We want to add a heavy-lift multirotor drone to our range for mountain rescue and fire services. A team drives to the end of the road, sets it up and sends up to 8 kg of supplies to someone they can't reach on foot. It should hover for 17 minutes with the full load and draw about 4 kW doing so. The structure has to take 600 N of total lift, roughly twice the loaded weight, for gusts and hard climbs. The teams' chargers are for 12-cell packs, so it runs on 44.4 V, with XT90 plugs. The pilot needs a live picture and a reading of height above rough ground.

It travels in the back of a response vehicle, ready to go, batteries and propellers included, on a floor space of 1,200 x 800 mm under a shelf at 550 mm. Two people carry it, so keep it under 28 kg without the supplies. They wear gloves and it may be raining, anywhere from 0 to 35 °C. Getting it ready, changing batteries and handing over the supplies must all work without tools, and the supplies must come away in a closed container that one person can manage.

We expect to build 100 a year. We're a small machining and sheet-metal workshop with two fitters. We can look after eight dedicated moulds, forming tools or dies for this product at most, so keep those for shapes that really need them. Everything else has to go together on a bench with hand tools.

The designer's answer:

**Lift, energy and size**

1. **Loads.** I budget 22 kg for the aircraft with batteries, so it takes off at 30 kg and needs 294 N to hover. The structure is sized for 600 N.

2. **Four large rotors.** Each gives 74 N in hover, and its arm must bear 150 N. Six rotors with the same disc area would be 840 x √(4/6) = 686 mm across, but would add two arms, hinges and motors. I take four of 840 mm and accept that the aircraft can't fly on after a motor fails. So it needs a parachute that fires by itself; its weight, its opening pull on a frame sized for 600 N and its lowest useful height must be worked out, and below that height people must keep clear. The axes stand 1,199 x 967 mm apart, which leaves 127 mm between the nearest discs.

3. **Arms fold flat.** With only the blades folded, the motors still span 1,314 x 1,082 mm, so the arms must fold too. Folding down fails: the rotor is 412 mm out from the joint, and the arm is only 302 mm above the ground. The arms therefore turn on vertical pins. The rear pair folds 140° and the front pair 130° outside it, with the folded blades pointing along the arms. Packed, it measures about 1,020 x 710 mm over the blades and 461 mm to the top of the mast.

**Joints that carry full lift and open with gloves on**

4. **Hinge and lock.** At the joint, 150 N x 0.412 m = 62 N m. The pin sits 28 mm to one side of the tube's axis and the catch 32 mm to the other, with two milled faces meeting between them. A screwed collar would also close the joint, but takes several turns and can be left half tight. A lever hooks over a 6 mm dowel and goes 3° past centre, so the arm's pull holds it shut. An eccentric pin sets its preload, about 0.8 kN, and takes up 0.4 mm either way. Full lift pulls on hook and pin with 62 N m / 0.020 m = 3.1 kN together, so the faces can part slightly at the bottom; the wear from this must be worked out. A nylon clip on the lever grips the tube as a second hold.

5. **Arm tube.** It is octagonal carbon, 32 mm across flats with a 1.5 mm wall. Where it leaves the root, 150 N x 0.37 m / 1,170 mm³ gives about 50 MPa. Aluminium of the same section would weigh 178 g instead of 102 g.

6. **Leads through the hinge.** Three motor leads and a lamp lead, with an antenna lead in the front arms, cross inside a 14 mm spring guard, which slides into the arm as it opens. Nothing can then be pinched between the joint faces.

**Turning and holding the blades**

7. **Direct drive.** A gearbox would need sealing and grease. Hover takes 2.9 N m at 2,900 rpm, or 3.2 N m at the 33.1 kg that it weighs with 8 kg aboard. A stator with a 16 mm stack is rated at just 3.2 N m, which leaves nothing for a parachute, longer legs and a larger drawer. At 28 + 8 = 36 kg, the most that the brief allows, hover would take 3.5 N m. The stack is therefore 20 mm high, which gives 3.2 x 20 / 16 = 4.0 N m by proportion; the motor's maker must confirm it. Peak is 5.5 N m at 4,100 rpm; at 0.095 N m/A that is 58 A, or about 61 A with losses, on an 80 A controller. The motor turns 100 rpm/V, so 44.4 V gives 4,440 rpm unloaded, and full thrust needs full packs. Two 6001 bearings carry the shaft, and a lip in the base takes the thrust.

8. **Blades.** Each pulls about 2.8 kN at full speed. The eye is solid glass-filled nylon, 30 x 12 mm, moulded round a 1.5 mm stainless leaf. At its first keying hole the leaf alone would see 2,800 N / 19 mm² = 147 MPa, against a yield of about 205. The wet nylon's fatigue has yet to be worked out, and blades must be spun above full speed before flight.

**One box frame with everything hung from it**

9. **Decks, rails and beams.** A moulded shell frame would use up a large mould. Two 2 mm 5052 decks, 40 mm apart, close over 20 x 40 mm rails and 40 mm square cross beams. Two rotors bend the middle with at most 300 N x 0.59 m = 177 N m. Over 42 mm that is 4.2 kN, or 30 MPa in the 139 mm² of upper deck left beside the hatch at its cover nuts. The inside corners see far more, an estimated 130 MPa against a yield of 190.

10. **Packs at the ends, supplies in the middle.** The cargo's centre is 6 mm from the rotors' middle, so its weight hardly shifts the balance. The packs hang 238 mm ahead and behind, and slide out to the left by their handles. On top of the frame they would need the canopy off. Energy is 2 x 44.4 V x 16 Ah = 1,421 Wh; 80% of that at 4 kW lasts 17 minutes. Each pack has two XT90 plugs. The 245 A peak puts 61 A through each, against 90 A.

11. **A cargo drawer.** A box that drops out must be held up while it is latched. A drawer hangs by tongues on ledges as soon as it is started, latches itself when pushed home, and comes right out when a knob is pulled. Whoever takes it stands in the 359 mm between two rotors, where the camera can't see them. The motors must be stopped first, and need a lock against restarting.

12. **Heat, vibration and rain.** The controllers sit in windows of the lower deck with their fins outside. At 25 W and an estimated 0.8 K/W they run 20 K warm in the rotors' wash. The flight controller and its tray, 135 g on four 0.9 N/mm mounts, ring at 26 Hz, below the rotors' 48 to 68 Hz. The compass stands on a mast, away from the heavy leads. Foam seals the hatch and the antenna hole, and a gutter runs under the nose seam.

**Making 100 a year**

- Laser-cut sheet: decks, bay plates and hatch cover stay flat; the bay trays, nose floor and drawer lid are bent.
- Sawn and drilled: rails and beams, with straight holes through each wall.
- Milled 6061: knuckles, arm roots and hubs. The levers are 7075.
- Turned: pins, bushes, shafts and spacers. Motor bases and bells are turned, then milled.
- Bent 18 x 2 mm tube: leg loops and struts.
- Printed PA12: leg sockets, elbows, cradles, brackets, cargo box and lid. Their slanting bores and ledges would each need a mould otherwise.
- Dedicated tools: two blade moulds, one foot-sleeve mould, two forming tools for the 2 mm ASA canopy and nose, and one extrusion die for the motor pods.
- Bought: motor parts, controllers, packs, carbon tubes, radios, sensors, bearings, springs and fasteners.

**Assembly and service**

1. Press nuts and standoffs into the lower deck. Add rails, plug guards, bay frames, and beams with their knuckles bonded in.
2. Bolt on the nose floor with the data link and camera, then close with the upper deck, which carries the avionics.
3. Pass the power board in through the hatch.
4. Build each leg station aside, lift it in and bolt it on from above, through the beam.
5. Build the motors and arms. The pod's clamp screws get 1 N m and no more, because the tube is thin.
6. Pin on each arm, fit and set its lever, plug its leads through the controller's window and screw the controller in.
7. Tie the leads, plug the board and shut the hatch; fit nose, canopy, mast, cargo lid, drawer and packs.

An arm comes off after its lever is opened, its hinge pin is drawn, its cable tie is cut and its leads are unplugged, at the lowered controller and, for a front arm, at the data link. The board comes out by the hatch.

**Check against the brief**

- Payload 8 kg: missed for most supplies. The drawer holds only about 3.5 litres, so 8 kg fits only as dense goods (2.3 kg a litre); bulky supplies fill it first. It must be deepened and widened to 12 litres, because bottles holding 8 litres of water fill only about two-thirds of a box. That takes longer legs; the shelf leaves 89 mm for them.
- 17 minutes at 4 kW: missed. It holds at 22 kg, but the parts and leads add up to an estimated 25.1 kg, which means about 4.6 kW and 14.7 minutes, and 0.7 minutes less for each kilogram of new parts. Would the buyer accept that, or 17 minutes with 4.9 kg of supplies, less whatever the new parts weigh? Cold packs and thin mountain air shorten both; by how much must be worked out for the buyer's highest site.
- 600 N of lift: to be tested. The deck corners and the cargo hangers are the weak spots, and the frame needs a proof load before flight.
- 44.4 V and XT90: met, by 12-cell packs (12 x 3.7 V) whose plugs carry at most 61 A of their 90.
- Picture and height reading: met, by a camera with data link and a radar altimeter on the aircraft, and by a ground set supplied with it. That set is bought: a control transmitter, the ground radios that match the aircraft's, and a screen that shows the picture and the height.
- Packed size: met at rest, about 1,020 x 710 x 461 mm; to be tested on the road, since only about 2.5 N m of hinge friction holds each folded arm. That slips at 18° of tilt, or 0.31 g in a bend, and the rotors have no brakes. Five hook-and-loop straps therefore travel with each aircraft. One goes right round it, over the canopy and under the drawer. It passes outside the front arms, between motor and antenna, and the rear arms lie inside them. The other four each tie a rotor's two blades to the arm tube beside them. All five come off before the arms are spread.
- Under 28 kg: to be weighed. It comes to about 25.1 kg, which leaves 2.9 kg for the new parts.
- Supplies in a closed container: met but for a pull tab. One person can carry the drawer, about 9 kg when full. The cargo lid stays on the aircraft and would leave it open at the top, so the drawer has its own lid of 1.5 mm sheet. Only 0.5 mm is free above the drawer, so this lid slides in from the back, under the rim. A hook-and-loop strip behind its turned-down edge holds it shut. That edge stands only 3 mm off the box, too little for gloved fingers, so the lid still needs a fabric pull tab, folded flat into the 2.5 mm between lid and rim. In flight the cargo lid's wall, 3 mm behind, keeps it from sliding out.
- No tools: met for arms, packs and drawer, which are freed by lever, straps and knob. Use with gloves is to be tested; the clips need a pull of about 50 N.
- Rain, and 0 to 35 °C: to be tested. The motors are open, and in still air the controllers may rise 48 K, to 83 °C on the hottest day, which their maker must allow.
- Eight dedicated tools: met, with six.
- Bench assembly with hand tools: to be tested. The clinch nuts and bearings need a hand press.
- 100 a year with two fitters: not shown. It leaves about one fitter's week for each aircraft, and the hours must be added up.

Two more trade-offs remain. The packs need semi-solid cells to hold 710 Wh in 3.5 kg. They run in parallel, so they may be plugged in only when charged alike. The power board must keep them apart until their voltages match, and bar take-off until then; its switches' heat has to be worked out.

The model below doesn't yet have the parachute, the pack switches, the restart lock, the pull tab on the drawer's lid, the transport straps, the ground set, or the larger drawer with its longer legs. I hold its release for these, and for the buyer's answer on hover time.

design.py (build123d, millimetres) builds the pieces and their assembly, and ends with product, the parts list, where each made piece names the folder of its shop programs. Its other words: bodies: what moves as one, the first standing still; joins: how the copies of a body hold; joints: a tree, each at 0 in the pose drawn; stops: copies that meet at the end of a range; cables: drawn only; order: each copy with the way it comes from, and how far; show: about six seconds of the product at work; limbs: a latch, tab or flap that bends as part of its piece; carries: the load of its use; yearly: how many are made in a year; spec: the ratings, loads, sizes and flows of such a product; drives: what moves each axis; tools: tool points with their payload; balances: it walks, flies, swims or balances. Part 1 of 4:

FILE: design.py
"""Heavy-lift rescue quadcopter with folding arms and folding propellers. x forward, y left, z up."""
import functools
import math

from build123d import *


# ---- Standard sizes
CLEAR = {3: 3.4, 4: 4.5, 5: 5.5, 6: 6.6}  # clearance holes
PITCH = {3: 0.5, 4: 0.7, 5: 0.8, 6: 1.0}
BUTTON_HEAD = {3: (5.7, 1.65, 2), 4: (7.6, 2.2, 2.5), 5: (9.5, 2.75, 3), 6: (10.5, 3.3, 4)}  # ISO 7380: diameter, height, key
CAP_HEAD = {3: (5.5, 3, 2.5), 4: (7, 4, 3)}  # ISO 4762
LOCK_NUT = {3: (5.5, 2.4, 4), 4: (7, 3.2, 5)}  # ISO 10511: across flats, hexagon, height
CLINCH = {3: (4.2, 6.3, 1.5), 4: (5.4, 7.9, 2)}  # hole, body, height
INSERT_L = {3: 5, 4: 6, 5: 7, 8: 8}  # plain heat-set inserts
HEADED_INSERT = (6.4, 9.5, 8.7, 1.3)  # heat-set M5: hole, length, head, head's height
XT90_W, XT90_T, XT90_PITCH, XT90_L, XT90_NOSE = 21, 10, 10.9, 21, 8  # Amass XT90
XT90_GRIP = 0.02  # a socket pinches the plug's nose by this much a side
BEARING_ID, BEARING_OD, BEARING_W, BEARING_PRESS = 12, 28, 8, 0.02  # 6001 in an N7 seat, which stays tight up to 80 C
SHEET, BEND_R = 2, 2
LEAD_IN = 0.5
EDGE_BREAK = 0.3  # the chamfer on the decks' cut edges

# ---- Frame
ARM_Z = 302
BOX_H, BOX_WALL = 40, 2
DECK_LO, DECK_HI = ARM_Z - BOX_H / 2 - SHEET, ARM_Z + BOX_H / 2  # undersides
DECK_TOP = DECK_HI + SHEET
RAIL_W, RAIL_Y, RAIL_WALL = 20, 97, 1.5
SIDE_Y = RAIL_Y + RAIL_W / 2
BEAM_X, BEAM_END = 298, 140
RAIL_END, BEAM_OUT = BEAM_X - BOX_H / 2, BEAM_X + BOX_H / 2
DECK_BOLT_X, RAIL_SLEEVE = (-244, -100, 100, 244), (4.2, 8, BOX_H)  # sleeve: bore, outside, length
RAIL_SLEEVE_HOLE = RAIL_SLEEVE[1] + 0.1
KNUCKLE_BOLTS = ((13, -10), (-13, -30))  # from the middle of the beam's end
KNUCKLE_SCREW_Y, KNUCKLE_SCREW_Z = -8, 10
BEAM_WAY_Y, BEAM_WAY_D, BEAM_PORT_D = 58, 22, 11  # cable ways
SPANNER_D, GROMMET_WALL, GROMMET_L = 13, 1, 5
PLUG_WINDOW = (104, 56, 108)  # middle, length, width; it reaches the board's front plugs, and the cargo lid closes it
HATCH, FRONT_HATCH, RISER_HOLE = (-91, 166, 136), (220, 90, 140), (268, 24)  # the power board leaves by the hatch
COVER_T, COVER_LAP, COVER_SCREWS = 1.5, (8, 12), (60, 74)
GASKET_T, FOAM_T, FOAM_SQUEEZE = 2, 5, 0.3
ESC_AT, ESC_FLANGE, ESC_SCREWS, ESC_WINDOW = (185, 40), (96, 56, 3), (40, 23.5), (86, 37)
ESC_X, ESC_W, ESC_H, ESC_PORT_Z, ESC_FINS = (-42, 28), 36, 16, 9, (8, 5.2, 1.6, 10)  # fins: count, pitch, thickness, height
BULLET_D, BULLET_PIN, BULLET_SLEEVE, BULLET_PITCH = 4, 10, (5.5, 14), 8
TIE_X, TIE_Y, TIE_SPAN, TIE_HOLE_D, TIE_W, BUNDLE_H = 252, 50, 10, 4.5, 3.6, 7.5  # the arms' leads are tied to the lower deck
EAR_X, EAR_Y = (-25, 225), 124  # canopy screws

# ---- Arm hinge and lock; X along the arm from the joint faces, Y toward the side that it folds to
JOINT_X, JOINT_Y, ARM_ANGLE, ARM_L = 308, 192, 45, 412
REAR_FOLD, FRONT_FOLD, LOCK_ANGLE, HEEL_L = 140, 130, 50, 12  # the folded arms lie side by side, the front ones outside
TUBE_AF, TUBE_WALL, TUBE_R = 32, 1.5, 4.5
KNUCKLE_H, SPIGOT_L, WAY_D = 46, 40, 18
SPIGOT_W, SPIGOT_R = 35.2, 2  # enters box tube of 35.3 to 36.7 inside, and is bedded in gap-filling epoxy
PIN_Y, PIN_D, EAR_R, SLOT_FLOOR = 28, 8, 8.5, 19.5
TONGUE_H, BUSH_OD, BUSH_L, BUSH_FLANGE_D, BUSH_FLANGE_T = 26, 11, 10, 15, 1
HINGE_GAP = TONGUE_H + 2 * BUSH_FLANGE_T + 0.1
PIN_HEAD_D, PIN_HEAD_T, PIN_NECK_D, PIN_LIFT = 13, 2, 10, 0.5
DISC_SPRINGS = (8.2, 16, 3)  # bore, outside, fitted height of three in series
GUARD_D, GUARD_SEAT, GUARD_END = 14, 6, 86  # the spring guard round the arm's leads
ROOT_L, ROOT_AF, ROOT_TOP, SOCKET_FLOOR, GLUE_GAP, CORNER_R = 42, 40, 21, 6, 0.1, 3.2
ROOT_SCREW_X = (28, 34)  # at the side; above and below
PIVOT, CATCH, DOWEL_D, DOWEL_PRESS = (-10, -32), (10, -32), 6, 0.03
CAM_D, CAM_THROW, CAM_HEAD_AF = 9, 0.4, 12  # the lever turns on an eccentric
LEVER_T, LEVER_GAP, LEVER_R, LEVER_END, HANDLE_T = 12, 12.3, 8.5, 96, 5.5
CATCH_EAR_R, TAIL_R, LEVER_FLOOR = 7, 11, -23
HOOK_LEAN, HOOK_BITE, HOOK_FLAT, HOOK_FLARE = 3, 0.02, 5.5, 21  # degrees past centre, pinch, length of the flank, degrees of the mouth
CLIP_X, CLIP_L, CLIP_BACK, CLIP_WALL, CLIP_THROAT, CLIP_LIP, CLIP_PINCH = 45, 42, 3.5, 1.6, 3.2, 4.2, 0.3
CLIP_SCREW_X, WING_ROOT, WING_ANGLE = (55, 77), (-14, 8.6), 26

# ---- Motor pod; X outward from the rotor axis, Z up from the tube's axis
POD_TOP, POD_WING, POD_AF, POD_IN, POD_NECK, POD_OUT = 19, 33, 40, -46, -32, 29
POD_BELLY, POD_LUG_W, POD_LUG_Z, POD_LUG_X, POD_SLIT = -18.5, 15, -28, (-15, 21), 2
POD_CLAMP_X, POD_CLAMP_Z, POD_BORE = (-7, 13), -23.5, TUBE_AF + 0.1  # the clamp's screws are tightened to 1 N m, no more
POD_SCREW_X = (-22, 6, 21)
MOTOR_BOLT, MOTOR_BOLT_SEAT = (13.5, 25), 13
LEAD_X, LEAD_HOLE_D = -38, 12
LAMP_IN, LAMP_RIM, LAMP_TIP, LAMP_D, LAMP_LOBE_D, DOME_D = 15, 41, 54, 32, 11, 24
LED_D, LED_T, LED_X = 16, 5, 27
HOLDER_X, HOLDER_L, HOLDER_DROP, STUB_D, STUB_END = -120, 22, -46, 13, -73
SMA_Z, COAX_SLOT_X = -27, -168

# ---- Motor
BELL_D, BELL_Z, BELL_RIM, BELL_TOP, BELL_ROOF, BELL_BORE = 115, 26, 64.5, 67, 62, 111
VENTS, VENT_Z, VENT_H, VENT_DEPTH, VENT_SAW_D = 12, 58, 3, 4.5, 40
BASE_D, BASE_FLAT_D, BASE_RIM, BASE_TOP = 113, 80, 23, 25
BASE_WINDOWS, BASE_WINDOW_R, SPOKE_W, BASE_POCKETS = 10, (35, 52), 5, 4
STATOR_OD, STATOR_ID, STATOR_Z, STACK, COIL_END, SLOTS = 102, 64, 31, 20, 4, 36
MAGNETS, MAGNET_T, AIR_GAP, RING_Z, RING_H = 42, 2, 0.5, 30, 22
TOWER_D, TOWER_TOP, LIP_D, POCKET_Z = 35, 51.5, 25, 32
BEARING_Z, PILOT_DEPTH = (26, 42), 1
FLANGE_D, FLANGE_Z, SHOULDER_D, SHAFT_TOP = 32, 57, 16, 71

# ---- Propeller
BLADE_PIVOT, HUB_W, HUB_T, CAP_T, HUB_BOLT_D = 35, 30, 8, 5, 23
HUB_WALL_X, HUB_POST_Y, HUB_POST_D, HUB_BORE = (15.5, 19.5), 12, 5, BEARING_ID + 0.02
EYE_D, EYE_T, SLEEVE_D, NYLON_T = 30, 12, 10, 1
LEAF_T, LEAF_D, LEAF_TANG, LEAF_KEY_X, LEAF_KEY_D = 1.5, 26, ((9, 9.3), (24, 8), (42, 4)), (20, 28, 35), 4  # a steel leaf in the blade's root
LEAF_PINS, LEAF_PIN_D, LEAF_PILOT_D = ((11, 3.5), (11, -3.5)), 3, 2  # hold it in the mould, where the eye bears least
WAVE_SPRING = (11, 16, 2.1)  # bore, outside, fitted height; under the blade, so that thrust bears on the cap
HUB_GAP = WAVE_SPRING[2] + EYE_T + 2 * NYLON_T
HUB_FACE = BELL_TOP + HUB_T
BLADE_Z = HUB_FACE + WAVE_SPRING[2] + NYLON_T + EYE_T / 2
BLADE_EDGE = 1
# span from the pivot; leading and trailing edge across; their heights; thickness; camber
BLADE_ROWS = [(7, 12, -12, 0, 0, 11, 0), (22, 14, -14, 0, 0, 9, 0), (40, 19, -22, 1, -1.5, 5.8, 0.4), (75, 27, -39, 8, -15, 4.6, 2.5), (105, 29, -43, 9, -17, 4.3, 2.5),
              (170, 26, -38, 8, -8, 4.2, 2), (250, 20, -29, 7, -1, 3.4, 1.5), (330, 13, -21, 7, 3, 2.5, 1), (368, 6, -17, 7, 4.5, 2, 0.5), (385, -6, -14, 6, 5, 1.4, 0)]
BLADE_HEADINGS = (130, 170, 48, 160)

# ---- Legs and battery bays
LEG_D, LEG_WALL, LEG_R, LEG_HOLE_D, LEG_SEAT_D = 18, 2, 54, 4.2, 18.2
FOOT_Y, FOOT_D, FOOT_BORE, FOOT_L, FOOT_X = 245, 27, 17.4, 30, 288
LEG_LEAN, LEG_RAKE, LOOP_X, LOOP_RISE, LEG_BOLT = 24, 16.5, 305, 222, 16
STRUT_X, STRUT_Z, STRUT_ANGLE, TUBE_STOP, STRUT_BOLT = 232, 125, 38, 10, 21
ELBOW_D, ELBOW_L, ELBOW_RISE, SOCKET_D, SOCKET_L = 23, 40, 30, 28, 26
CLAMP_Y, CLAMP_BOLT, CLAMP_W, LINER_T, LINER_SQUEEZE = 45, 15, 16, 1.5, 0.2
TRAY_Z, TRAY_X, TRAY_FLANGE, TRAY_SCREW_X, TRAY_SCREW_Z = 138, (207, 269), 20, (212, 235, 258), 150
TAB_X, TAB_W, TAB_SCREW_Y = 274, 110, 40
BAY_TAB_X, BAY_TAB_W, BAY_SHOULDER, BAY_FOOT_X = (219, 268), 16, 288, (201, 269)
HANGER_T, HANGER_END, HANGER_SCREW_Z = 4, 267, (273, 283)
BAY_OPENING = ((261, 252), (233, 252), (223, 180), (251, 174))
GATE_T, GATE_SCREW_Z, STRUT_NOTCH = 5, 128, (22, 132)  # the packs slide out to the left; notch: width, top
BLOCK_X, BLOCK_L, BLOCK_Z, BLOCK_BOLT, BLOCK_SLOT = 166, 60, (260, 312), 17, (-78.5, 48, 16)  # slot in the deck: middle, length, width
INLET_PITCH, INLET_Z, INLET_LEAN = 23, 250, 30
CRADLE_T, CRADLE_WALL, CRADLE_PLAY, CRADLE_KERB, CRADLE_LUG, CRADLE_LIP = 4, 2.5, 0.3, 12, 26, 3
BATTERY_W, BATTERY_H, HANDLE = 194, 118, (14, 38, 97, 8)  # handle: thickness, reach, height, bar
BATTERY_HEAD, HEAD_TAPER, BATTERY_LIFT = 60, (26, 9), CRADLE_LIP + 0.5  # the pack's head stands out over the cradle's lip; taper: length, depth
STRAP_Y, STRAP_W, STRAP_T = 73, 20, 1.5
BATTERY_X, BATTERY_T, BATTERY_Z = sum(TRAY_X) / 2, TRAY_X[1] - TRAY_X[0], TRAY_Z + SHEET + CRADLE_T
GATE_TOP = BATTERY_Z + BATTERY_H + BATTERY_LIFT + 1
RADAR, RADAR_Z, RADAR_SCREW_Y, BRACKET_T = (48, 110, 32), 92, 35, 4
CHEEK_SCREW_Z, CHEEK_RADAR_SCREW, CHEEK_BOSS = (RADAR_Z, 138), (266, 103), 8
RECEIVER, RECEIVER_AT, TIE_PITCH = (28, 76, 18), 86, 50

# ---- Canopy and nose: x; half width and height of the crease; half width and height of the crown
CANOPY_ROWS = [(-345, 98, 370, 60, 389), (-285, 102, 370, 60, 389), (-205, 110, 367, 58, 389), (-115, 137, 352, 55, 366), (-75, 139, 351, 55, 363),
               (90, 139, 348, 55, 376), (240, 139, 346, 55, 387), (290, 137, 344, 54, 379)]
NOSE_ROWS = [(260, 139, 345.5, 55, 384.5), (290, 137, 344, 54, 379), (352, 122, 338, 50, 366), (460, 78, 316, 36, 328), (520, 44, 286, 22, 293)]
SHELL_WALL, SHELL_DRAFT, SHELL_FOOT, CREASE_R, CROWN_R = 2, 3, 251, 8, 25
SEAM_X, SEAM_GAP, TAIL_X, NOSE_X, END_R, END_BLEND = 274, 1, -334, 505, 35, 5
SKIRT, HEEL_R = ((-121, 330), (-62, 259), (SEAM_X, 254)), 20  # knee, heel, front end of the lower edge
RELIEF_X = (190, 202)  # between these the left skirt rises over the front pack
GUTTER_X, GUTTER_T, GUTTER_DEPTH = (262, 264.5, 279, 290), 5, 3  # its lip, its channel and its bonded land lie between these
NOTCH_X, NOTCH_Z = 324, 330
POST_X, POST_D, RIB_X, RIB_T, RIB_SCREW_Y = -250, 16, 366, 12, 88
NOSE_FLOOR_Z, NOSE_FLANGE_W, NOSE_BOLT_Y, NOSE_SHEET, NOSE_BEND_R = 252, 160, 25, 3, 4
NOSE_FLOOR = ((326, 127), (352, 120), (410, 98), (460, 76), (486, 53), (500, 22))

# ---- Cargo box
CARGO_X, CARGO_W, CARGO_SEAM, CARGO_WALL, CARGO_R = (-122, 134), 180, 225, 2.5, 12
CARGO_KEEL = ((-118, 166), (-84, 160), (-23, 160), (48, 149), (66, 157), (133, 160))
CARGO_RECESS, RECESS_DEPTH = ((-21, 140), (-19, 182), (45, 169), (47, 140)), 10
CARGO_HANGERS, CARGO_CHAMFER = (95, 66), 6
DRAWER_TOP, DRAWER_PLAY, LEDGE_W, LEDGE_T, TONGUE_W = 250, 0.5, 10, 4, 7  # the box is a drawer, and leaves to the left under the skirt
LATCH_AT, LATCH_BOSS, LATCH_PIN_D, LATCH_STROKE, PULL = (60, 243), (18, 11), 5, 6, (90, 14, 215, 12)  # pull: length, reach, top, drop
DRAIN = (-99, 174)
LID_Z, LID_SLOT, LID_RAIL, LID_GRIP, LID_STRIP = 246, 2, (3, 2), 237.5, (160, 3, 6)  # the drawer's own lid: underside; slot; rails' width and thickness; foot of its grip; strip's length, thickness and height

# ---- Avionics
BOARD, BOARD_Z, BOARD_HOLES = (150, 124, 2), 290, (68, 56.5)
SOCKET_Y, SOCKET_X, SOCKET_BODY = (-39, -13, 13, 39), 50, 29
FC_X, FC, FC_SCREWS, FC_TRAY, DAMPERS, DAMPER = 112, (76, 48, 18), (30, 17), (100, 84), (42, 34), 10
RADIO_X, RADIO, RADIO_SCREW_Y = -208, (44, 70, 16), 24
RTK_X, RTK_D, RTK_Z, RTK_TOP, RTK_SCREW_Y, RTK_SEAL_D = 19, 38, 360, 411, 12, 55
MAST_X, MAST_Y, MAST_D, MAST_SCREW_X, MAST_SCREW_Y = -313, -126, 5, -330, 7
MAST_BOLT = (-4, -18)  # into the knuckle, from the middle of the beam's end
MAST_FOOT_H, COLLAR_D, COLLAR_H, PUCK_Z, PUCK_D, PUCK_H = 34, 13, 48, 447, 66, 14
LINK_X, LINK_W, LINK_Z, LINK_SCREWS, LINK_SPACER_D = (298, 434), 120, (205, 237), ((330, 404), 50), 9
CAMERA_X, CAMERA_SCREW_Y, CAMERA_TILT = 448, 8, 30
BALANCE_AT, BALANCE_PLUG = ((203, -146, 213), (-282, -104, 186)), (7, 4.5, 28)
PULLED_PLUGS = (((-201, -198, 185), (0.1, -0.5, -0.85)), ((-160, -135, 210), (0.85, -0.2, 0.45)), ((127, -150, 219), (-0.85, -0.4, 0.35)), ((269, -196, 165), (-0.5, -0.45, -0.75)))

UP, DOWN = (Align.CENTER, Align.CENTER, Align.MIN), (Align.CENTER, Align.CENTER, Align.MAX)
SIGNS = (1, -1)


def sin(degrees):
    return math.sin(math.radians(degrees))


def cos(degrees):
    return math.cos(math.radians(degrees))


def tan(degrees):
    return math.tan(math.radians(degrees))


def four(x, y):
    return [(sx * x, sy * y) for sx in SIGNS for sy in SIGNS]


def facing(point, way):
    """The place of a screw, nut or hole whose own z points along way."""
    return Plane(origin=point, z_dir=way).location


def outline(points, radius=0):
    """A polygon with rounded corners; a point may carry a radius of its own as a third number."""
    with BuildSketch(mode=Mode.PRIVATE) as shape:
        with BuildLine():
            Polyline([p[:2] for p in points], close=True)
        make_face()
        for p in points:
            if r := p[2] if len(p) > 2 else radius:
                fillet(shape.vertices().sort_by_distance((*p[:2], 0))[0], r)
    face = shape.sketch.face()
    return face if face.normal_at().Z > 0 else -face


def octagon(across, radius=0):
    corner = across / 2 / cos(22.5)
    return outline([(corner * cos(22.5 + 45 * k), corner * sin(22.5 + 45 * k)) for k in range(8)], radius)


def turned(profile):
    """A solid of revolution about z from (radius, z) points."""
    with BuildPart(mode=Mode.PRIVATE) as part:
        revolve(Plane.XZ * outline(profile), Axis.Z)
    return part.part


def drill(places, d, depth):
    """Flat-bottomed holes that start at each place and run against its z."""
    with Locations(*places):
        Cylinder(d / 2, depth, align=DOWN, mode=Mode.SUBTRACT)


def cross_drill(places, d, length):
    with Locations(*places):
        Cylinder(d / 2, length, mode=Mode.SUBTRACT)


def lead_in(places, d):
    """Chamfers the mouths of holes."""
    with Locations(*places):
        Cone(d / 2 - LEAD_IN, d / 2 + LEAD_IN, 2 * LEAD_IN, align=DOWN, mode=Mode.SUBTRACT)


def both_ends(spot, length):
    return [facing((*spot, s * length / 2), (0, 0, s)) for s in SIGNS]


def blind_thread(places, d, depth):
    """A tapped hole, with its tap drill going on for two pitches and ending in a point."""
    core, end = (d - PITCH[d]) / 2, depth + 2 * PITCH[d]
    hole = turned([(0, 0), (d / 2, 0), (d / 2, -depth), (core, -depth), (core, -end), (0, -end - core * tan(31))])
    with Locations(*places):
        add(hole, mode=Mode.SUBTRACT)


def between(rows, x):
    """The row at x, on curves that pass through all rows and never overshoot them."""
    rates = [[(v - u) / (b[0] - a[0]) for u, v in zip(a, b)] for a, b in zip(rows, rows[1:])]
    slopes = [rates[0], *([2 * p * q / (p + q) if p * q > 0 else 0 for p, q in zip(a, b)] for a, b in zip(rates, rates[1:])), rates[-1]]
    k = min(max(sum(row[0] <= x for row in rows) - 1, 0), len(rows) - 2)
    h = rows[k + 1][0] - rows[k][0]
    t = (x - rows[k][0]) / h
    return [(1 + 2 * t) * (1 - t) ** 2 * a + t * (1 - t) ** 2 * h * p + t * t * (3 - 2 * t) * b + t * t * (t - 1) * h * q for a, b, p, q in zip(rows[k], rows[k + 1], slopes[k], slopes[k + 1])]


def stations(rows, count):
    return [rows[0][0] + (rows[-1][0] - rows[0][0]) * k / count for k in range(count + 1)]


# ================================================================ Standard parts

@functools.cache
def make_button_screw(d, length):
    head, high, key = BUTTON_HEAD[d]
    with BuildPart() as screw:
        with BuildSketch(Plane.XZ):
            with BuildLine():
                Polyline((key * 0.62, high), (0, high), (0, -length), (d * 0.38, -length), (d / 2, d * 0.12 - length), (d / 2, 0), (head / 2, 0), (head / 2, high * 0.15))
                RadiusArc((key * 0.62, high), (head / 2, high * 0.15), head * 0.6)
            make_face()
        revolve(axis=Axis.Z)
        with BuildSketch(Plane.XY.offset(high)):
            RegularPolygon(key / 2, 6, major_radius=False)
        extrude(amount=-high * 0.6, mode=Mode.SUBTRACT)
    return screw.part


@functools.cache
def make_cap_screw(d, length):
    head, high, key = CAP_HEAD[d]
    with BuildPart() as screw:
        Cylinder(head / 2, high, align=UP)
        Cylinder(d / 2, length, align=DOWN)
        with BuildSketch(Plane.XY.offset(high)):
            RegularPolygon(key / 2, 6, major_radius=False)
        extrude(amount=-high * 0.55, mode=Mode.SUBTRACT)
    return screw.part


@functools.cache
def make_lock_nut(d):
    across, hexagon, high = LOCK_NUT[d]
    with BuildPart() as nut:
        with BuildSketch():
            RegularPolygon(across / 2, 6, major_radius=False)
        extrude(amount=hexagon)
        Cylinder(across * 0.47, high, align=UP)
        Hole(d / 2)
    return nut.part


@functools.cache
def make_ring(bore, outside, high, align=UP):
    """Washers, spacers, inserts and bearing rings."""
    with BuildPart() as ring:
        Cylinder(outside / 2, high, align=align)
        Hole(bore / 2)
    return ring.part


def make_insert(d):
    return make_ring(d, d + 1, INSERT_L[d], DOWN)


@functools.cache
def make_headed_insert():
    hole, length, head, high = HEADED_INSERT
    with BuildPart() as insert:
        Cylinder(hole / 2, length, align=DOWN)
        Cylinder(head / 2, high, align=DOWN)
        Hole(5 / 2)
    return insert.part


@functools.cache
def make_clinch_nut(d):
    hole, body, high = CLINCH[d]
    with BuildPart() as nut:
        Cylinder(body / 2, high, align=UP)
        Cylinder(hole / 2, 0.9, align=DOWN)
        Hole(d / 2)
    return nut.part


@functools.cache
def make_grommet(hole):
    r = hole / 2
    with BuildPart() as grommet:
        add(turned([(r - GROMMET_WALL, 1, 0.5), (r + 1.5, 1, 0.5), (r + 1.5, 0), (r, 0), (r, -GROMMET_L), (r - GROMMET_WALL, -GROMMET_L)]))
    return grommet.part


@functools.cache
def make_dowel(length):
    with BuildPart() as pin:
        Cylinder(DOWEL_D / 2, length, align=UP)
        chamfer(pin.edges().filter_by(GeomType.CIRCLE), 0.6)
    return pin.part


# ================================================================ Frame

CORNERS = ((1, 1), (-1, 1), (-1, -1), (1, -1))  # front left, rear left, rear right, front right
DECK_BOLTS = [(x, sy * RAIL_Y) for x in DECK_BOLT_X for sy in SIGNS]
CORNER_BOLTS = [(sx * (BEAM_X + dx), sy * (BEAM_END + dy)) for sx, sy in CORNERS for dx, dy in KNUCKLE_BOLTS]
CARGO_MIDDLE = sum(CARGO_X) / 2
HANGERS = [(CARGO_MIDDLE + x, y) for x, y in four(*CARGO_HANGERS)]
EARS = [(x, sy * EAR_Y) for x in EAR_X for sy in SIGNS]
DAMPER_SPOTS = [(FC_X + x, y) for x, y in four(*DAMPERS)]
MAST_SCREWS = [(MAST_SCREW_X, MAST_Y + s * MAST_SCREW_Y) for s in SIGNS]
MAST_BOLT_AT = (-BEAM_X - MAST_BOLT[0], -BEAM_END - MAST_BOLT[1])
ESC_SPOTS = [(sx * ESC_AT[0] + x, sy * ESC_AT[1] + y) for sx, sy in CORNERS for x, y in four(*ESC_SCREWS)]
COVER_SPOTS = [(HATCH[0] + x, y) for x, y in four(*COVER_SCREWS)]
RISERS, DRIVER_HOLES = [(RISER_HOLE[0], s * RISER_HOLE[1]) for s in SIGNS], four(*BOARD_HOLES)[:2]


def deck_outline():
    quarter = [(BEAM_OUT, BEAM_END, 3), (RAIL_END, BEAM_END, 3), (RAIL_END, SIDE_Y, 2)]
    half = quarter + [(-x, y, r) for x, y, r in reversed(quarter)]
    return outline(half + [(x, -y, r) for x, y, r in reversed(half)])


def punch(spots, d):
    with Locations(*spots):
        Circle(d / 2, mode=Mode.SUBTRACT)


def window(middle, length, width):
    with Locations((middle, 0)):
        RectangleRounded(length, width, 12, mode=Mode.SUBTRACT)


def make_lower_deck():
    with BuildPart() as deck:
        with BuildSketch():
            add(deck_outline())
            window(*PLUG_WINDOW)
            with Locations(*four(*ESC_AT)):
                RectangleRounded(*ESC_WINDOW, 3, mode=Mode.SUBTRACT)
            with Locations(*[(s * BLOCK_X, BLOCK_SLOT[0]) for s in SIGNS]):
                RectangleRounded(*BLOCK_SLOT[1:], 1, mode=Mode.SUBTRACT)
            punch(RISERS + [(POST_X, 0)], BEAM_PORT_D)  # the rear hole lets the tail post's screw through, and drains the frame
            punch(DECK_BOLTS, CLEAR[4])
            punch(CORNER_BOLTS, CLEAR[5])
            punch(HANGERS, CLINCH[4][0])
            punch(four(*BOARD_HOLES) + ESC_SPOTS, CLINCH[3][0])
            punch([(x, y + s * (TIE_SPAN + 1) / 2) for x, y in four(TIE_X, TIE_Y) for s in SIGNS], TIE_HOLE_D)
        extrude(amount=SHEET)
    return deck.part


def make_upper_deck():
    with BuildPart() as deck:
        with BuildSketch():
            add(deck_outline())
            with Locations(*[(x, y - math.copysign(9, y)) for x, y in EARS]):
                RectangleRounded(24, 32, 6)
            with Locations((MAST_SCREW_X + 8, MAST_Y)):
                RectangleRounded(30, 2 * (BEAM_END + MAST_Y), 4)
            window(*HATCH)
            window(*FRONT_HATCH)
            punch(DECK_BOLTS + EARS + [(POST_X, 0), MAST_BOLT_AT], CLEAR[4])
            punch(DRIVER_HOLES, BEAM_WAY_D)
            punch(COVER_SPOTS, CLINCH[3][0])
            punch(CORNER_BOLTS, CLEAR[5])
            punch(DAMPER_SPOTS + MAST_SCREWS + [(RADIO_X, s * RADIO_SCREW_Y) for s in SIGNS] + [(RTK_X, s * RTK_SCREW_Y) for s in SIGNS], CLEAR[3])
        extrude(amount=SHEET)
    return deck.part


def cover_outline():
    with BuildSketch(mode=Mode.PRIVATE) as shape:
        with Locations((HATCH[0], 0)):
            RectangleRounded(HATCH[1] + 2 * COVER_LAP[0], HATCH[2] + 2 * COVER_LAP[1], 16)
        punch(COVER_SPOTS, CLEAR[3])
    return shape.sketch


def make_hatch_cover():
    with BuildPart() as cover:
        extrude(cover_outline(), COVER_T)
    return cover.part


def make_hatch_gasket():
    with BuildPart() as gasket:
        with BuildSketch():
            add(cover_outline())
            window(*HATCH)
        extrude(amount=GASKET_T)
    return gasket.part


BAY_BOLT_X, BLOCK_BOLT_X = [s * x for s in SIGNS for x in BAY_TAB_X], [s * BLOCK_X + side * BLOCK_BOLT for s in SIGNS for side in SIGNS]


def rail(side_bolts):
    with BuildPart() as tube:
        with BuildSketch(Plane.YZ):
            Rectangle(RAIL_W, BOX_H)
            Rectangle(RAIL_W - 2 * RAIL_WALL, BOX_H - 2 * RAIL_WALL, mode=Mode.SUBTRACT)
        extrude(amount=RAIL_END, both=True)
        cross_drill([Pos(x, 0, 0) for x in DECK_BOLT_X], RAIL_SLEEVE_HOLE, BOX_H)
        for s, d in ((1, CLEAR[4]), (-1, SPANNER_D)):  # the nuts lie inside, behind the outer wall
            drill([facing((x, s * RAIL_W / 2, 0), (0, s, 0)) for x in side_bolts], d, RAIL_WALL)
    return tube.part


def make_rail():
    return rail(BAY_BOLT_X)


def make_socket_rail():
    """The right rail also carries the two plug guards."""
    return rail(BAY_BOLT_X + BLOCK_BOLT_X)


def make_rail_sleeve():
    """Takes the pull of a deck bolt, which would crush the rail."""
    return make_ring(*RAIL_SLEEVE)


@functools.cache
def make_harness_tie():
    with BuildPart() as tie:
        with BuildSketch(Plane.YZ):
            with Locations((0, BUNDLE_H / 2 + SHEET / 2)):
                RectangleRounded(TIE_SPAN + 2, BUNDLE_H + SHEET + 2, 1)
                Rectangle(TIE_SPAN, BUNDLE_H + SHEET, mode=Mode.SUBTRACT)
        extrude(amount=TIE_W / 2, both=True)
    return tie.part


BEAM_HOLES = [(0, BEAM_PORT_D), *((s * y, d) for y, d in ((NOSE_BOLT_Y, CLEAR[4]), (BEAM_WAY_Y, BEAM_WAY_D)) for s in SIGNS)]


def make_cross_beam():
    with BuildPart() as beam:
        with BuildSketch(Plane.XZ):
            Rectangle(BOX_H, BOX_H)
            Rectangle(BOX_H - 2 * BOX_WALL, BOX_H - 2 * BOX_WALL, mode=Mode.SUBTRACT)
        extrude(amount=BEAM_END, both=True)
        cross_drill([Pos(dx, s * (BEAM_END + dy), 0) for dx, dy in KNUCKLE_BOLTS for s in SIGNS], CLEAR[5], BOX_H)
        for y, d in BEAM_HOLES:
            cross_drill([facing((0, y, 0), (1, 0, 0))], d, BOX_H)
        drill([facing((-BOX_H / 2, s * NOSE_BOLT_Y, 0), (-1, 0, 0)) for s in SIGNS], SPANNER_D, BOX_WALL)
        drill([facing((-BOX_H / 2, y, z), (-1, 0, 0)) for y, z in four(BEAM_END + KNUCKLE_SCREW_Y, KNUCKLE_SCREW_Z)], CLEAR[4], BOX_WALL)
        drill([Pos(MAST_BOLT[0], BEAM_END + MAST_BOLT[1], BOX_H / 2)], CLEAR[4], BOX_WALL)
    return beam.part


# ================================================================ Arm hinge and lock

BEAM_PLACE = Rot(0, 0, -ARM_ANGLE) * Pos(BEAM_X - JOINT_X, BEAM_END - JOINT_Y)  # the beam's end, seen from the joint faces
ELBOW_X = (BEAM_X - JOINT_X) / cos(ARM_ANGLE)  # where the two cable bores meet
ELBOW_Y = JOINT_Y + ELBOW_X * sin(ARM_ANGLE) - BEAM_END
MAST_BOLT_SEAT = BEAM_PLACE * Pos(*MAST_BOLT, SPIGOT_W / 2)
WAY_OVERRUN, KNUCKLE_POCKET, KNUCKLE_SCREW_DEPTH, LEVER_SLOT_END = 4, 10, 8, -26
LEVER_PIN = (PIVOT[0], PIVOT[1] - CAM_THROW)
KNUCKLE_PINS, ROOT_PINS = ((0, PIN_Y), LEVER_PIN), (((0, PIN_Y), BUSH_OD), (CATCH, DOWEL_D - DOWEL_PRESS))  # places; place and reamed size


def on_beam(x, y):
    return tuple((BEAM_PLACE * Pos(x, y)).position)[:2]


def knuckle_pocket():
    return outline([on_beam(-16, 4), on_beam(16, 4), (-5, -13), (-5, 16), on_beam(-16, 54)], 5.5)


@functools.cache
def make_knuckle():
    with BuildPart() as knuckle:
        with BuildSketch() as plan:
            add(outline([(*on_beam(-BOX_H / 2, 0), 0), (*on_beam(BOX_H / 2, 0), 0), (PIVOT[0] + 4, PIVOT[1] - 11, 6), (0, PIVOT[1] - 3, 2), (0, PIN_Y, 0),
                         (-EAR_R * sin(ARM_ANGLE), PIN_Y + EAR_R * cos(ARM_ANGLE), 0)]))
            with Locations((0, PIN_Y)):
                Circle(EAR_R)
            fillet(plan.vertices().sort_by_distance((0, PIN_Y - EAR_R, 0))[0], CORNER_R)
        extrude(amount=KNUCKLE_H / 2, both=True)
        with BuildSketch(Plane(BEAM_PLACE * Plane.XZ.location)):
            RectangleRounded(SPIGOT_W, SPIGOT_W, SPIGOT_R)
        extrude(amount=SPIGOT_L)
        chamfer(knuckle.faces().sort_by_distance((*on_beam(0, -SPIGOT_L), 0))[0].edges(), 2 * LEAD_IN)
        for s in SIGNS:
            extrude(Pos(0, 0, s * KNUCKLE_H / 2) * knuckle_pocket(), KNUCKLE_POCKET, dir=(0, 0, -s), mode=Mode.SUBTRACT)
        with Locations((0, SLOT_FLOOR, 0)):
            Box(100, 30, HINGE_GAP, align=(Align.CENTER, Align.MIN, Align.CENTER), mode=Mode.SUBTRACT)
        Box(EAR_R, PIN_Y, HINGE_GAP, align=(Align.MIN, Align.MIN, Align.CENTER), mode=Mode.SUBTRACT)
        with BuildSketch(Plane.XZ.offset(-LEVER_FLOOR)):
            SlotOverall(-2 * LEVER_SLOT_END, LEVER_GAP)
        extrude(amount=25, mode=Mode.SUBTRACT)
        for spot in KNUCKLE_PINS:  # both pins are stepped
            for mouth, d in zip(both_ends(spot, KNUCKLE_H), (PIN_NECK_D, PIN_D)):
                drill([mouth], d, KNUCKLE_H / 2)
                lead_in([mouth], d)
        cross_drill([BEAM_PLACE * Pos(*spot) for spot in KNUCKLE_BOLTS], CLEAR[5], KNUCKLE_H)
        drill([facing((0, 0, 0), (1, 0, 0))], WAY_D, WAY_OVERRUN - ELBOW_X)
        lead_in([facing((0, 0, 0), (1, 0, 0))], WAY_D)
        drill([BEAM_PLACE * facing((0, -SPIGOT_L, 0), (0, -1, 0))], WAY_D, SPIGOT_L + ELBOW_Y + WAY_OVERRUN)
        blind_thread([BEAM_PLACE * facing((-SPIGOT_W / 2, KNUCKLE_SCREW_Y, s * KNUCKLE_SCREW_Z), (-1, 0, 0)) for s in SIGNS], 4, KNUCKLE_SCREW_DEPTH)
        drill([MAST_BOLT_SEAT], 4, SPIGOT_W / 2 - 4)
    return knuckle.part


ROOT_SCREWS = [facing((ROOT_SCREW_X[0], ROOT_AF / 2, 0), (0, 1, 0)), *(facing((ROOT_SCREW_X[1], 0, s * ROOT_AF / 2), (0, 0, s)) for s in SIGNS)]


TONGUE_R, ROOT_WAY_D = EAR_R - 0.1, WAY_D + 4


def root_section():
    side = [(45, TONGUE_H / 2, 0), ((ROOT_TOP + ROOT_AF - TONGUE_H) / 2, TONGUE_H / 2, 7.5), (ROOT_TOP / 2, ROOT_AF / 2, 0)]
    top = side + [(-y, z, r) for y, z, r in reversed(side)]
    return outline(top + [(y, -z, r) for y, z, r in reversed(top)])


def arm_root(fold):
    half, heel = ROOT_AF / 2, (-HEEL_L * cos(fold) - EAR_R * sin(fold), PIN_Y + HEEL_L * sin(fold) - EAR_R * cos(fold))  # the heel lies on the slot's floor when the arm is folded
    with BuildPart() as root:
        with BuildSketch():
            add(outline([(0, PIN_Y, 0), (-TONGUE_R * sin(fold), PIN_Y - TONGUE_R * cos(fold), 0), (*heel, 0), (10, PIN_Y + EAR_R - 1), (21, half), (ROOT_L, half, 0), (ROOT_L, -half, 0),
                         (CATCH[0] + 16, -half), (CATCH[0] + 6, CATCH[1] - CATCH_EAR_R), (CATCH[0] - 7, CATCH[1] - CATCH_EAR_R), (0, -half - 4, 0)], 6))
            with Locations((0, PIN_Y)):
                Circle(TONGUE_R)
            punch([(0, PIN_Y - TONGUE_R - CORNER_R)], 2 * CORNER_R)
        extrude(amount=half, both=True)
        with BuildSketch(Plane.YZ.offset(-EAR_R)):
            add(root_section())
        extrude(amount=ROOT_L + EAR_R, mode=Mode.INTERSECT)
        with Locations((0, -half, 0)):
            Box(100, 30, LEVER_GAP, align=(Align.CENTER, Align.MAX, Align.CENTER), mode=Mode.SUBTRACT)
        with BuildSketch(Plane.YZ.offset(SOCKET_FLOOR)):
            add(octagon(TUBE_AF + 2 * GLUE_GAP, TUBE_R))
        extrude(amount=ROOT_L, mode=Mode.SUBTRACT)
        drill([facing((SOCKET_FLOOR, 0, 0), (1, 0, 0))], ROOT_WAY_D, SOCKET_FLOOR)
        lead_in([facing((0, 0, 0), (-1, 0, 0))], ROOT_WAY_D)
        chamfer(root.faces().sort_by(Axis.X)[-1].inner_wires()[0].edges(), 2 * LEAD_IN)
        for spot, d in ROOT_PINS:
            cross_drill([Pos(*spot)], d, ROOT_AF)
            lead_in(both_ends(spot, TONGUE_H), d)
        drill(ROOT_SCREWS, 3, 6)
    return root.part


@functools.cache
def make_arm_root():
    return arm_root(REAR_FOLD)


@functools.cache
def make_front_arm_root():
    return arm_root(FRONT_FOLD)


@functools.cache
def make_guard_liner():
    """The spring guard slides through its rounded bore."""
    bore, r = GUARD_D / 2 + 0.5, ROOT_WAY_D / 2
    with BuildPart() as liner:
        add(turned([(bore, 0, 2.5), (r, 0), (r, SOCKET_FLOOR), (bore, SOCKET_FLOOR, 2.5)]))
    return liner.part


# The disc springs pull the pin's shoulder onto the tongue with 1 kN: 2.5 N m of friction, which holds a folded arm to 18 degrees of tilt.
HINGE_PIN_L, HINGE_NECK_L, HINGE_THREAD = PIN_LIFT + KNUCKLE_H + DISC_SPRINGS[2], PIN_LIFT + (KNUCKLE_H - TONGUE_H) / 2 - BUSH_FLANGE_T, 12
HINGE_PIN_R, PIN_NECK_R = (PIN_D - 0.015) / 2, (PIN_NECK_D - 0.015) / 2
HINGE_PIN_SHANK = [(HINGE_PIN_R - LEAD_IN, -HINGE_PIN_L), (HINGE_PIN_R, LEAD_IN - HINGE_PIN_L), (HINGE_PIN_R, -HINGE_NECK_L), (PIN_NECK_R, -HINGE_NECK_L), (PIN_NECK_R, 0), (PIN_HEAD_D / 2, 0)]
HINGE_PIN_HEAD = [(PIN_HEAD_D / 2 - LEAD_IN, PIN_HEAD_T), (PIN_HEAD_D / 2, PIN_HEAD_T - LEAD_IN)]


@functools.cache
def make_hinge_pin():
    with BuildPart() as pin:
        add(turned([(0, -HINGE_PIN_L), *HINGE_PIN_SHANK, *reversed(HINGE_PIN_HEAD), (0, PIN_HEAD_T)]))
        blind_thread([facing((0, 0, -HINGE_PIN_L), (0, 0, -1))], 5, HINGE_THREAD)
    return pin.part


# The lever's pin is turned by its hexagon until the shut hook is sprung by 0.05, which pulls the joint together with 0.8 kN; its screw then clamps it. It takes up 0.4 either way.
LEVER_PIN_L, CAM_Z, CAM_L, CAM_HEAD_T = KNUCKLE_H - 0.3, (LEVER_GAP - KNUCKLE_H) / 2, LEVER_GAP - 0.1, 2.5


@functools.cache
def make_lever_pin():
    with BuildPart() as pin:
        add(turned([(0, 0), (PIN_NECK_R, 0), (PIN_NECK_R, CAM_Z), (HINGE_PIN_R, CAM_Z), (HINGE_PIN_R, LEAD_IN - LEVER_PIN_L), (HINGE_PIN_R - LEAD_IN, -LEVER_PIN_L), (0, -LEVER_PIN_L)]))
        with Locations((0, CAM_THROW, CAM_Z)):
            Cylinder(CAM_D / 2, CAM_L, align=DOWN)
        with BuildSketch():
            RegularPolygon(CAM_HEAD_AF / 2, 6, major_radius=False)
        extrude(amount=CAM_HEAD_T)
        blind_thread([facing((0, 0, -LEVER_PIN_L), (0, 0, -1))], 5, HINGE_THREAD)
    return pin.part


BUSH_R, BUSH_BORE = (BUSH_OD + 0.04) / 2, PIN_D + 0.02
BUSH_OUTSIDE = [(BUSH_R - LEAD_IN, -BUSH_L), (BUSH_R, LEAD_IN - BUSH_L), (BUSH_R, 0), (BUSH_FLANGE_D / 2, 0)]


@functools.cache
def make_hinge_bush():
    with BuildPart() as bush:
        add(turned([(BUSH_BORE / 2, -BUSH_L), *BUSH_OUTSIDE, (BUSH_FLANGE_D / 2, BUSH_FLANGE_T), (BUSH_BORE / 2, BUSH_FLANGE_T)]))
    return bush.part


CLIP_FACE = TUBE_AF / 2 + CLIP_BACK


def hook_slot():
    """Its flank is square to a line just before the shut position, so the lever goes over centre and the arm's pull holds it shut; the flared mouth gathers an arm that is 5 degrees ajar."""
    flank, back, mouth = DOWEL_D / 2 - HOOK_BITE, DOWEL_D / 2 + 0.6, 16
    return Pos(*CATCH) * Rot(0, 0, HOOK_LEAN) * outline([(flank, -back, 2.8), (flank, HOOK_FLAT, 12), (flank + (mouth - HOOK_FLAT) * tan(HOOK_FLARE), mouth), (-back - 5, mouth), (-back - 1, HOOK_FLAT), (-back, -back, 2.8)])


@functools.cache
def make_lock_lever():
    inner, outer, back = -ROOT_AF / 2 - 0.5, PIVOT[1] - 10.5, -CLIP_FACE - HANDLE_T
    tail = 180 - math.degrees(math.asin((LEVER_FLOOR - PIVOT[1]) / TAIL_R)) + LOCK_ANGLE  # its corner meets the slot's floor when the lever is open
    with BuildPart() as lever:
        with BuildSketch():
            add(outline([(PIVOT[0] + TAIL_R * cos(tail), PIVOT[1] + TAIL_R * sin(tail), 0), (PIVOT[0] - 7, PIVOT[1] - LEVER_R, 6), (CATCH[0] + 10, outer, 20), (CLIP_X + 2, back, 20), (LEVER_END - 8, back, 10), (LEVER_END, back - 4, 1.5),
                         (LEVER_END + 2, back, 1.5), (LEVER_END - 7, -CLIP_FACE, 0), (CLIP_X - 0.5, -CLIP_FACE, 0), (ROOT_L - 2, inner, 0), (CATCH[0], inner, 0), (CATCH[0], PIVOT[1] + LEVER_R, 0), (PIVOT[0] - 4, PIVOT[1] + LEVER_R, 7)]))
            add(hook_slot(), mode=Mode.SUBTRACT)
            punch([PIVOT], CAM_D + 0.03)
        extrude(amount=LEVER_T / 2, both=True)
        drill([facing((x, -CLIP_FACE, 0), (0, 1, 0)) for x in CLIP_SCREW_X], 3, HANDLE_T)
    return lever.part


CLIP_SCREWS = [facing((x, CLIP_WALL - CLIP_FACE, 0), (0, 1, 0)) for x in CLIP_SCREW_X]


def clip_face(skin):
    """Half of the clip's inner face from its back to its lip or, with a skin, of its outer face. The back stands off the tube for the screw heads."""
    side, slant, throat = TUBE_AF / 2 + skin, (TUBE_AF / 2 + skin - CLIP_PINCH) / sin(45), CLIP_THROAT + skin / sin(45)
    bend, back = TUBE_R + skin, CLIP_FACE - CLIP_WALL + skin
    return [(-back, 0, 0), (-back, side / sin(45) - back, 1 + skin), (-side * tan(22.5), side, bend), (slant - side, side, bend), (slant - throat, throat, 2 - skin),
            (slant - throat + CLIP_LIP - skin * sin(45), CLIP_THROAT + CLIP_LIP + skin * sin(45), 0.5)]


@functools.cache
def make_lock_clip():
    """The wings end on the tube's slanting flats and pinch them. A pull of about 50 N spreads them; going on, the tube spreads them by their flared lips."""
    with BuildPart() as clip:
        with BuildSketch(Plane.YZ.offset(CLIP_X)):
            add(outline(clip_face(CLIP_WALL) + clip_face(0)[::-1]))
            mirror(about=Plane.XZ)
        extrude(amount=CLIP_L)
        drill(CLIP_SCREWS, CLEAR[3], CLIP_WALL)
    return clip.part


# ================================================================ Arm and pod

@functools.cache
def make_arm_tube(antenna):
    with BuildPart() as tube:
        with BuildSketch(Plane.YZ.offset(SOCKET_FLOOR - ARM_L)):
            add(octagon(TUBE_AF, TUBE_R))
            add(octagon(TUBE_AF - 2 * TUBE_WALL, TUBE_R - TUBE_WALL), mode=Mode.SUBTRACT)
        extrude(amount=ARM_L - SOCKET_FLOOR + POD_OUT)
        cross_drill([facing((ROOT_SCREW_X[0] - ARM_L, 0, 0), (0, 1, 0)), Pos(ROOT_SCREW_X[1] - ARM_L, 0, 0)], 3.1, TUBE_AF)
        cross_drill([facing((x, 0, 0), (0, 1, 0)) for x in POD_SCREW_X + (HOLDER_X,) * antenna], CLEAR[3], TUBE_AF)
        drill([Pos(LEAD_X, 0, TUBE_AF / 2)], LEAD_HOLE_D, 4)
        if antenna:
            with BuildSketch(Plane.XY.offset(-TUBE_AF / 2)):
                with Locations((COAX_SLOT_X, 0)):
                    SlotOverall(24, SMA_D + 2)
            extrude(amount=4, mode=Mode.SUBTRACT)
    return tube.part


def pod_section():
    """The outside of the extrusion."""
    half, flat, lug = POD_AF / 2, POD_AF / 2 * tan(22.5), POD_LUG_W / 2
    side = [(POD_WING, POD_TOP), (POD_WING, POD_TOP - 4), (half, 3.5), (half, -flat), (half + flat + POD_BELLY, POD_BELLY), (lug, POD_BELLY), (lug, POD_LUG_Z)]
    return side + [(-y, z) for y, z in reversed(side)]


def pod_plan():
    half = [(POD_OUT, POD_AF / 2 + 4, 0), (MOTOR_BOLT[0] + 5, POD_WING + 0.5, 8), (-MOTOR_BOLT[0] - 7, POD_WING + 0.5, 12), (POD_IN, POD_AF / 2 + 1, 0)]
    return outline(half + [(x, -y, r) for x, y, r in reversed(half)])


def pod_side():
    return outline([(POD_IN, POD_TOP), (POD_IN, POD_TOP - 4), (POD_NECK, -4, 12), (POD_NECK, POD_BELLY), (POD_LUG_X[0], POD_BELLY), (POD_LUG_X[0], POD_LUG_Z), (POD_LUG_X[1], POD_LUG_Z), (POD_LUG_X[1], POD_BELLY),
                    (POD_OUT, POD_BELLY), (POD_OUT, POD_TOP)])

@functools.cache
def make_motor_pod():
    with BuildPart() as pod:
        with BuildSketch(Plane.YZ.offset(POD_IN)):
            add(outline(pod_section()))
            add(octagon(POD_BORE), mode=Mode.SUBTRACT)
            Rectangle(POD_SLIT, -POD_LUG_Z, align=(Align.CENTER, Align.MAX), mode=Mode.SUBTRACT)
        extrude(amount=POD_OUT - POD_IN)
        with BuildSketch(Plane.XZ):
            add(pod_side())
        extrude(amount=POD_WING, both=True, mode=Mode.INTERSECT)
        with BuildSketch(Plane.XY.offset(POD_TOP)):
            add(pod_plan())
        extrude(amount=POD_LUG_Z - POD_TOP, mode=Mode.INTERSECT)
        drill([Pos(0, 0, POD_TOP)], BEARING_OD + 0.1, PILOT_DEPTH)
        drill([Pos(LEAD_X, 0, POD_TOP)], LEAD_HOLE_D, 6)
        drill([Pos(x, y, POD_TOP) for x, y in four(*MOTOR_BOLT)], CLEAR[4], POD_TOP)
        drill([Pos(x, y, MOTOR_BOLT_SEAT) for x, y in four(*MOTOR_BOLT)], 8, POD_TOP)
        cross_drill([facing((x, 0, 0), (0, 1, 0)) for x in POD_SCREW_X[:2]], 3, POD_AF)  # these screws key the pod to the tube
        cross_drill([facing((POD_SCREW_X[2], 0, 0), (0, 1, 0))], CLEAR[3], POD_AF)
        cross_drill([facing((x, 0, POD_CLAMP_Z), (0, 1, 0)) for x in POD_CLAMP_X], 4, POD_LUG_W)
        drill([facing((x, POD_LUG_W / 2, POD_CLAMP_Z), (0, 1, 0)) for x in POD_CLAMP_X], CLEAR[4], POD_LUG_W / 2)
    return pod.part


PHASE_PORTS = [facing((ESC_X[1], n * BULLET_PITCH, ESC_PORT_Z), (1, 0, 0)) for n in (-1, 0, 1)]


@functools.cache
def make_speed_controller():
    """It is lifted into a window of the lower deck, where its fins stand in the open air. x points to its arm."""
    count, pitch, fin, high = ESC_FINS
    with BuildPart() as case:
        with BuildSketch():
            RectangleRounded(*ESC_FLANGE[:2], 4)
            punch(four(*ESC_SCREWS), CLEAR[3])
        extrude(amount=-ESC_FLANGE[2])
        with BuildSketch(Plane.XY.offset(-ESC_FLANGE[2])):
            with GridLocations(0, pitch, 1, count):
                Rectangle(ESC_FLANGE[0], fin)
        extrude(amount=-high)
        with BuildSketch():
            with Locations((sum(ESC_X) / 2, 0)):
                RectangleRounded(ESC_X[1] - ESC_X[0], ESC_W, 3)
        extrude(amount=ESC_H)
        drill(PHASE_PORTS, BULLET_D - 2 * XT90_GRIP, BULLET_PIN)
    return case.part


@functools.cache
def make_phase_plug():
    """A sleeved bullet; one after the other, they pass every bore of the arm."""
    with BuildPart() as plug:
        Cylinder(BULLET_D / 2, BULLET_PIN, align=DOWN)
        Cylinder(BULLET_SLEEVE[0] / 2, BULLET_SLEEVE[1], align=UP)
    return plug.part


LAMP_SPIGOT_D, DOME_BORE, DOME_WALL, DOME_EDGE = TUBE_AF - 2 * TUBE_WALL - 0.2, 14, 3, 4


@functools.cache
def make_lamp_dome():
    """Along z, which lies along the arm."""
    with BuildPart() as dome:
        add(turned([(LED_D / 2 + 0.05, LAMP_IN), (LAMP_SPIGOT_D / 2 - LEAD_IN, LAMP_IN), (LAMP_SPIGOT_D / 2, LAMP_IN + LEAD_IN), (LAMP_SPIGOT_D / 2, POD_OUT), (LAMP_D / 2, POD_OUT), (LAMP_D / 2, LAMP_RIM), (DOME_D / 2, LAMP_RIM),
                    (DOME_D / 2, LAMP_TIP, DOME_EDGE), (0, LAMP_TIP), (0, LAMP_TIP - DOME_WALL), (DOME_BORE / 2, LAMP_TIP - DOME_WALL), (DOME_BORE / 2, LED_X + LED_T), (LED_D / 2 + 0.05, LED_X + LED_T)]))
        with BuildSketch(Plane.XY.offset(POD_OUT)) as rim:
            Circle(LAMP_D / 2)
            with PolarLocations(LAMP_D / 2 - 2, 4, 45):
                Circle(LAMP_LOBE_D / 2)
            fillet([v for v in rim.vertices() if abs(math.hypot(v.X, v.Y) - LAMP_D / 2) < 0.01 and abs(v.Y) > 1], 3.5)
            Circle(DOME_D / 2, mode=Mode.SUBTRACT)
        extrude(amount=LAMP_RIM - POD_OUT)
        cross_drill([facing((0, 0, POD_SCREW_X[2]), (0, 1, 0))], 3, LAMP_D)
    return dome.part


@functools.cache
def make_lamp_module():
    with BuildPart() as lamp:
        Cylinder(LED_D / 2, LED_T, align=UP)
        with Locations((0, 0, LED_T)):
            Sphere(4)
    return lamp.part


HOLDER_AF, STUB_SEAT, SMA_D, SMA_L = 39, 12, 8, 14


@functools.cache
def make_antenna_holder():
    with BuildPart() as holder:
        with BuildSketch(Plane.YZ):
            add(octagon(HOLDER_AF, TUBE_R + 2))
        extrude(amount=HOLDER_L / 2, both=True)
        with BuildSketch(Plane.XY.offset(-TUBE_AF / 2 - 1)):
            RectangleRounded(HOLDER_L, 17, 4)
        extrude(amount=-6)
        add(turned([(0, -21), (14, -21), (14, -32), (STUB_D / 2 + 2, HOLDER_DROP + 5), (STUB_D / 2 + 1.5, HOLDER_DROP), (0, HOLDER_DROP)]))
        with BuildSketch(Plane.YZ):
            add(octagon(TUBE_AF + 0.4, TUBE_R))
        extrude(amount=HOLDER_L, both=True, mode=Mode.SUBTRACT)
        drill([facing((0, 0, HOLDER_DROP), (0, 0, -1))], STUB_D + 0.1, STUB_SEAT)
        drill([facing((0, 0, HOLDER_DROP), (0, 0, -1))], 5, SMA_Z - HOLDER_DROP)
        drill([facing((-14, 0, SMA_Z), (-1, 0, 0))], SMA_D + 0.1, 6)
        drill([facing((-14, 0, SMA_Z), (-1, 0, 0))], 5, 16)
        cross_drill([facing((0, 0, 0), (0, 1, 0))], CLEAR[3], HOLDER_AF)
    return holder.part


@functools.cache
def make_arm_antenna():
    with BuildPart() as stub:
        add(turned([(0, HOLDER_DROP + STUB_SEAT), (STUB_D / 2, HOLDER_DROP + STUB_SEAT), (STUB_D / 2, HOLDER_DROP), (STUB_D / 2 - 0.5, STUB_END, 2), (0, STUB_END)]))
    return stub.part


@functools.cache
def make_antenna_plug():
    with BuildPart() as plug:  # SMA
        Cylinder(SMA_D / 2, 7, align=UP)
        with BuildSketch(Plane.XY.offset(7)):
            RegularPolygon(4, 6, major_radius=False)
        extrude(amount=SMA_L - 7)
    return plug.part


# ================================================================ Motor and propeller

def sectors(radii, count, spoke, corner):
    """Openings between spokes; one of them lies on -x."""
    with BuildSketch(mode=Mode.PRIVATE) as openings:
        Circle(radii[1])
        Circle(radii[0], mode=Mode.SUBTRACT)
        with PolarLocations(0, count, 180 + 180 / count):
            Rectangle(radii[1] + 1, spoke, align=(Align.MIN, Align.CENTER), mode=Mode.SUBTRACT)
        fillet(openings.vertices(), corner)
    return openings.sketch


SEAT_TOP, STACK_TOP = BEARING_Z[1] + BEARING_W, STATOR_Z + STACK
BASE_OUTSIDE = [(TOWER_D / 2, TOWER_TOP), (TOWER_D / 2, STACK_TOP), (STATOR_ID / 2 - 0.03 - LEAD_IN, STACK_TOP), (STATOR_ID / 2 - 0.03, STACK_TOP - LEAD_IN), (STATOR_ID / 2 - 0.03, STATOR_Z), (STATOR_ID / 2 + 2, STATOR_Z),
                (STATOR_ID / 2 + 2, BASE_TOP), (BASE_D / 2, BASE_TOP), (BASE_D / 2, BASE_RIM), (BASE_FLAT_D / 2, POD_TOP)]
SEAT_R = (BEARING_OD - BEARING_PRESS) / 2
BASE_INSIDE = [(SEAT_R + LEAD_IN, POD_TOP), (SEAT_R, POD_TOP + LEAD_IN), (SEAT_R, SEAT_TOP), (LIP_D / 2, SEAT_TOP), (LIP_D / 2, TOWER_TOP)]
MOTOR_BOLT_DEPTH = 7.5


def base_windows():
    return sectors(BASE_WINDOW_R, BASE_WINDOWS, SPOKE_W, 4.5)


def base_pockets():
    return sectors((TOWER_D / 2 + 0.5, STATOR_ID / 2 - 3), BASE_POCKETS, 4, 4.5)


@functools.cache
def make_motor_base():
    with BuildPart() as base:
        add(turned(BASE_OUTSIDE + BASE_INSIDE))
        extrude(Pos(0, 0, BASE_TOP) * base_windows(), BASE_TOP, dir=(0, 0, -1), mode=Mode.SUBTRACT)
        extrude(Pos(0, 0, POCKET_Z) * base_pockets(), STACK, dir=(0, 0, 1), mode=Mode.SUBTRACT)
        blind_thread([facing((x, y, POD_TOP), (0, 0, -1)) for x, y in four(*MOTOR_BOLT)], 4, MOTOR_BOLT_DEPTH)
    return base.part


@functools.cache
def make_stator():
    with BuildPart() as stator:
        with BuildSketch(Plane.XY.offset(STATOR_Z)):
            Circle(STATOR_OD / 2)
            Circle(STATOR_ID / 2, mode=Mode.SUBTRACT)
            with PolarLocations(STATOR_ID / 2 + 4, SLOTS, 180 / SLOTS):
                Rectangle(20, 1.5, align=(Align.MIN, Align.CENTER), mode=Mode.SUBTRACT)
        extrude(amount=STACK)
        with BuildSketch(Plane.XY.offset(STATOR_Z - COIL_END)):
            with PolarLocations(STATOR_ID / 2 + 4.5, SLOTS):
                Rectangle(12, 4.6, align=(Align.MIN, Align.CENTER))
        extrude(amount=STACK + 2 * COIL_END)
    return stator.part


@functools.cache
def make_magnet_ring():
    bore = STATOR_OD / 2 + AIR_GAP
    with BuildPart() as ring:
        with BuildSketch(Plane.XY.offset(RING_Z)):
            Circle(BELL_BORE / 2 - 0.03)
            Circle(bore + MAGNET_T, mode=Mode.SUBTRACT)
            with PolarLocations(bore, MAGNETS):
                Rectangle(MAGNET_T + 0.3, 6.4, align=(Align.MIN, Align.CENTER))
        extrude(amount=RING_H)
    return ring.part


HUB_BOLTS = [(HUB_BOLT_D / 2 * cos(45 + 90 * k), HUB_BOLT_D / 2 * sin(45 + 90 * k)) for k in range(4)]
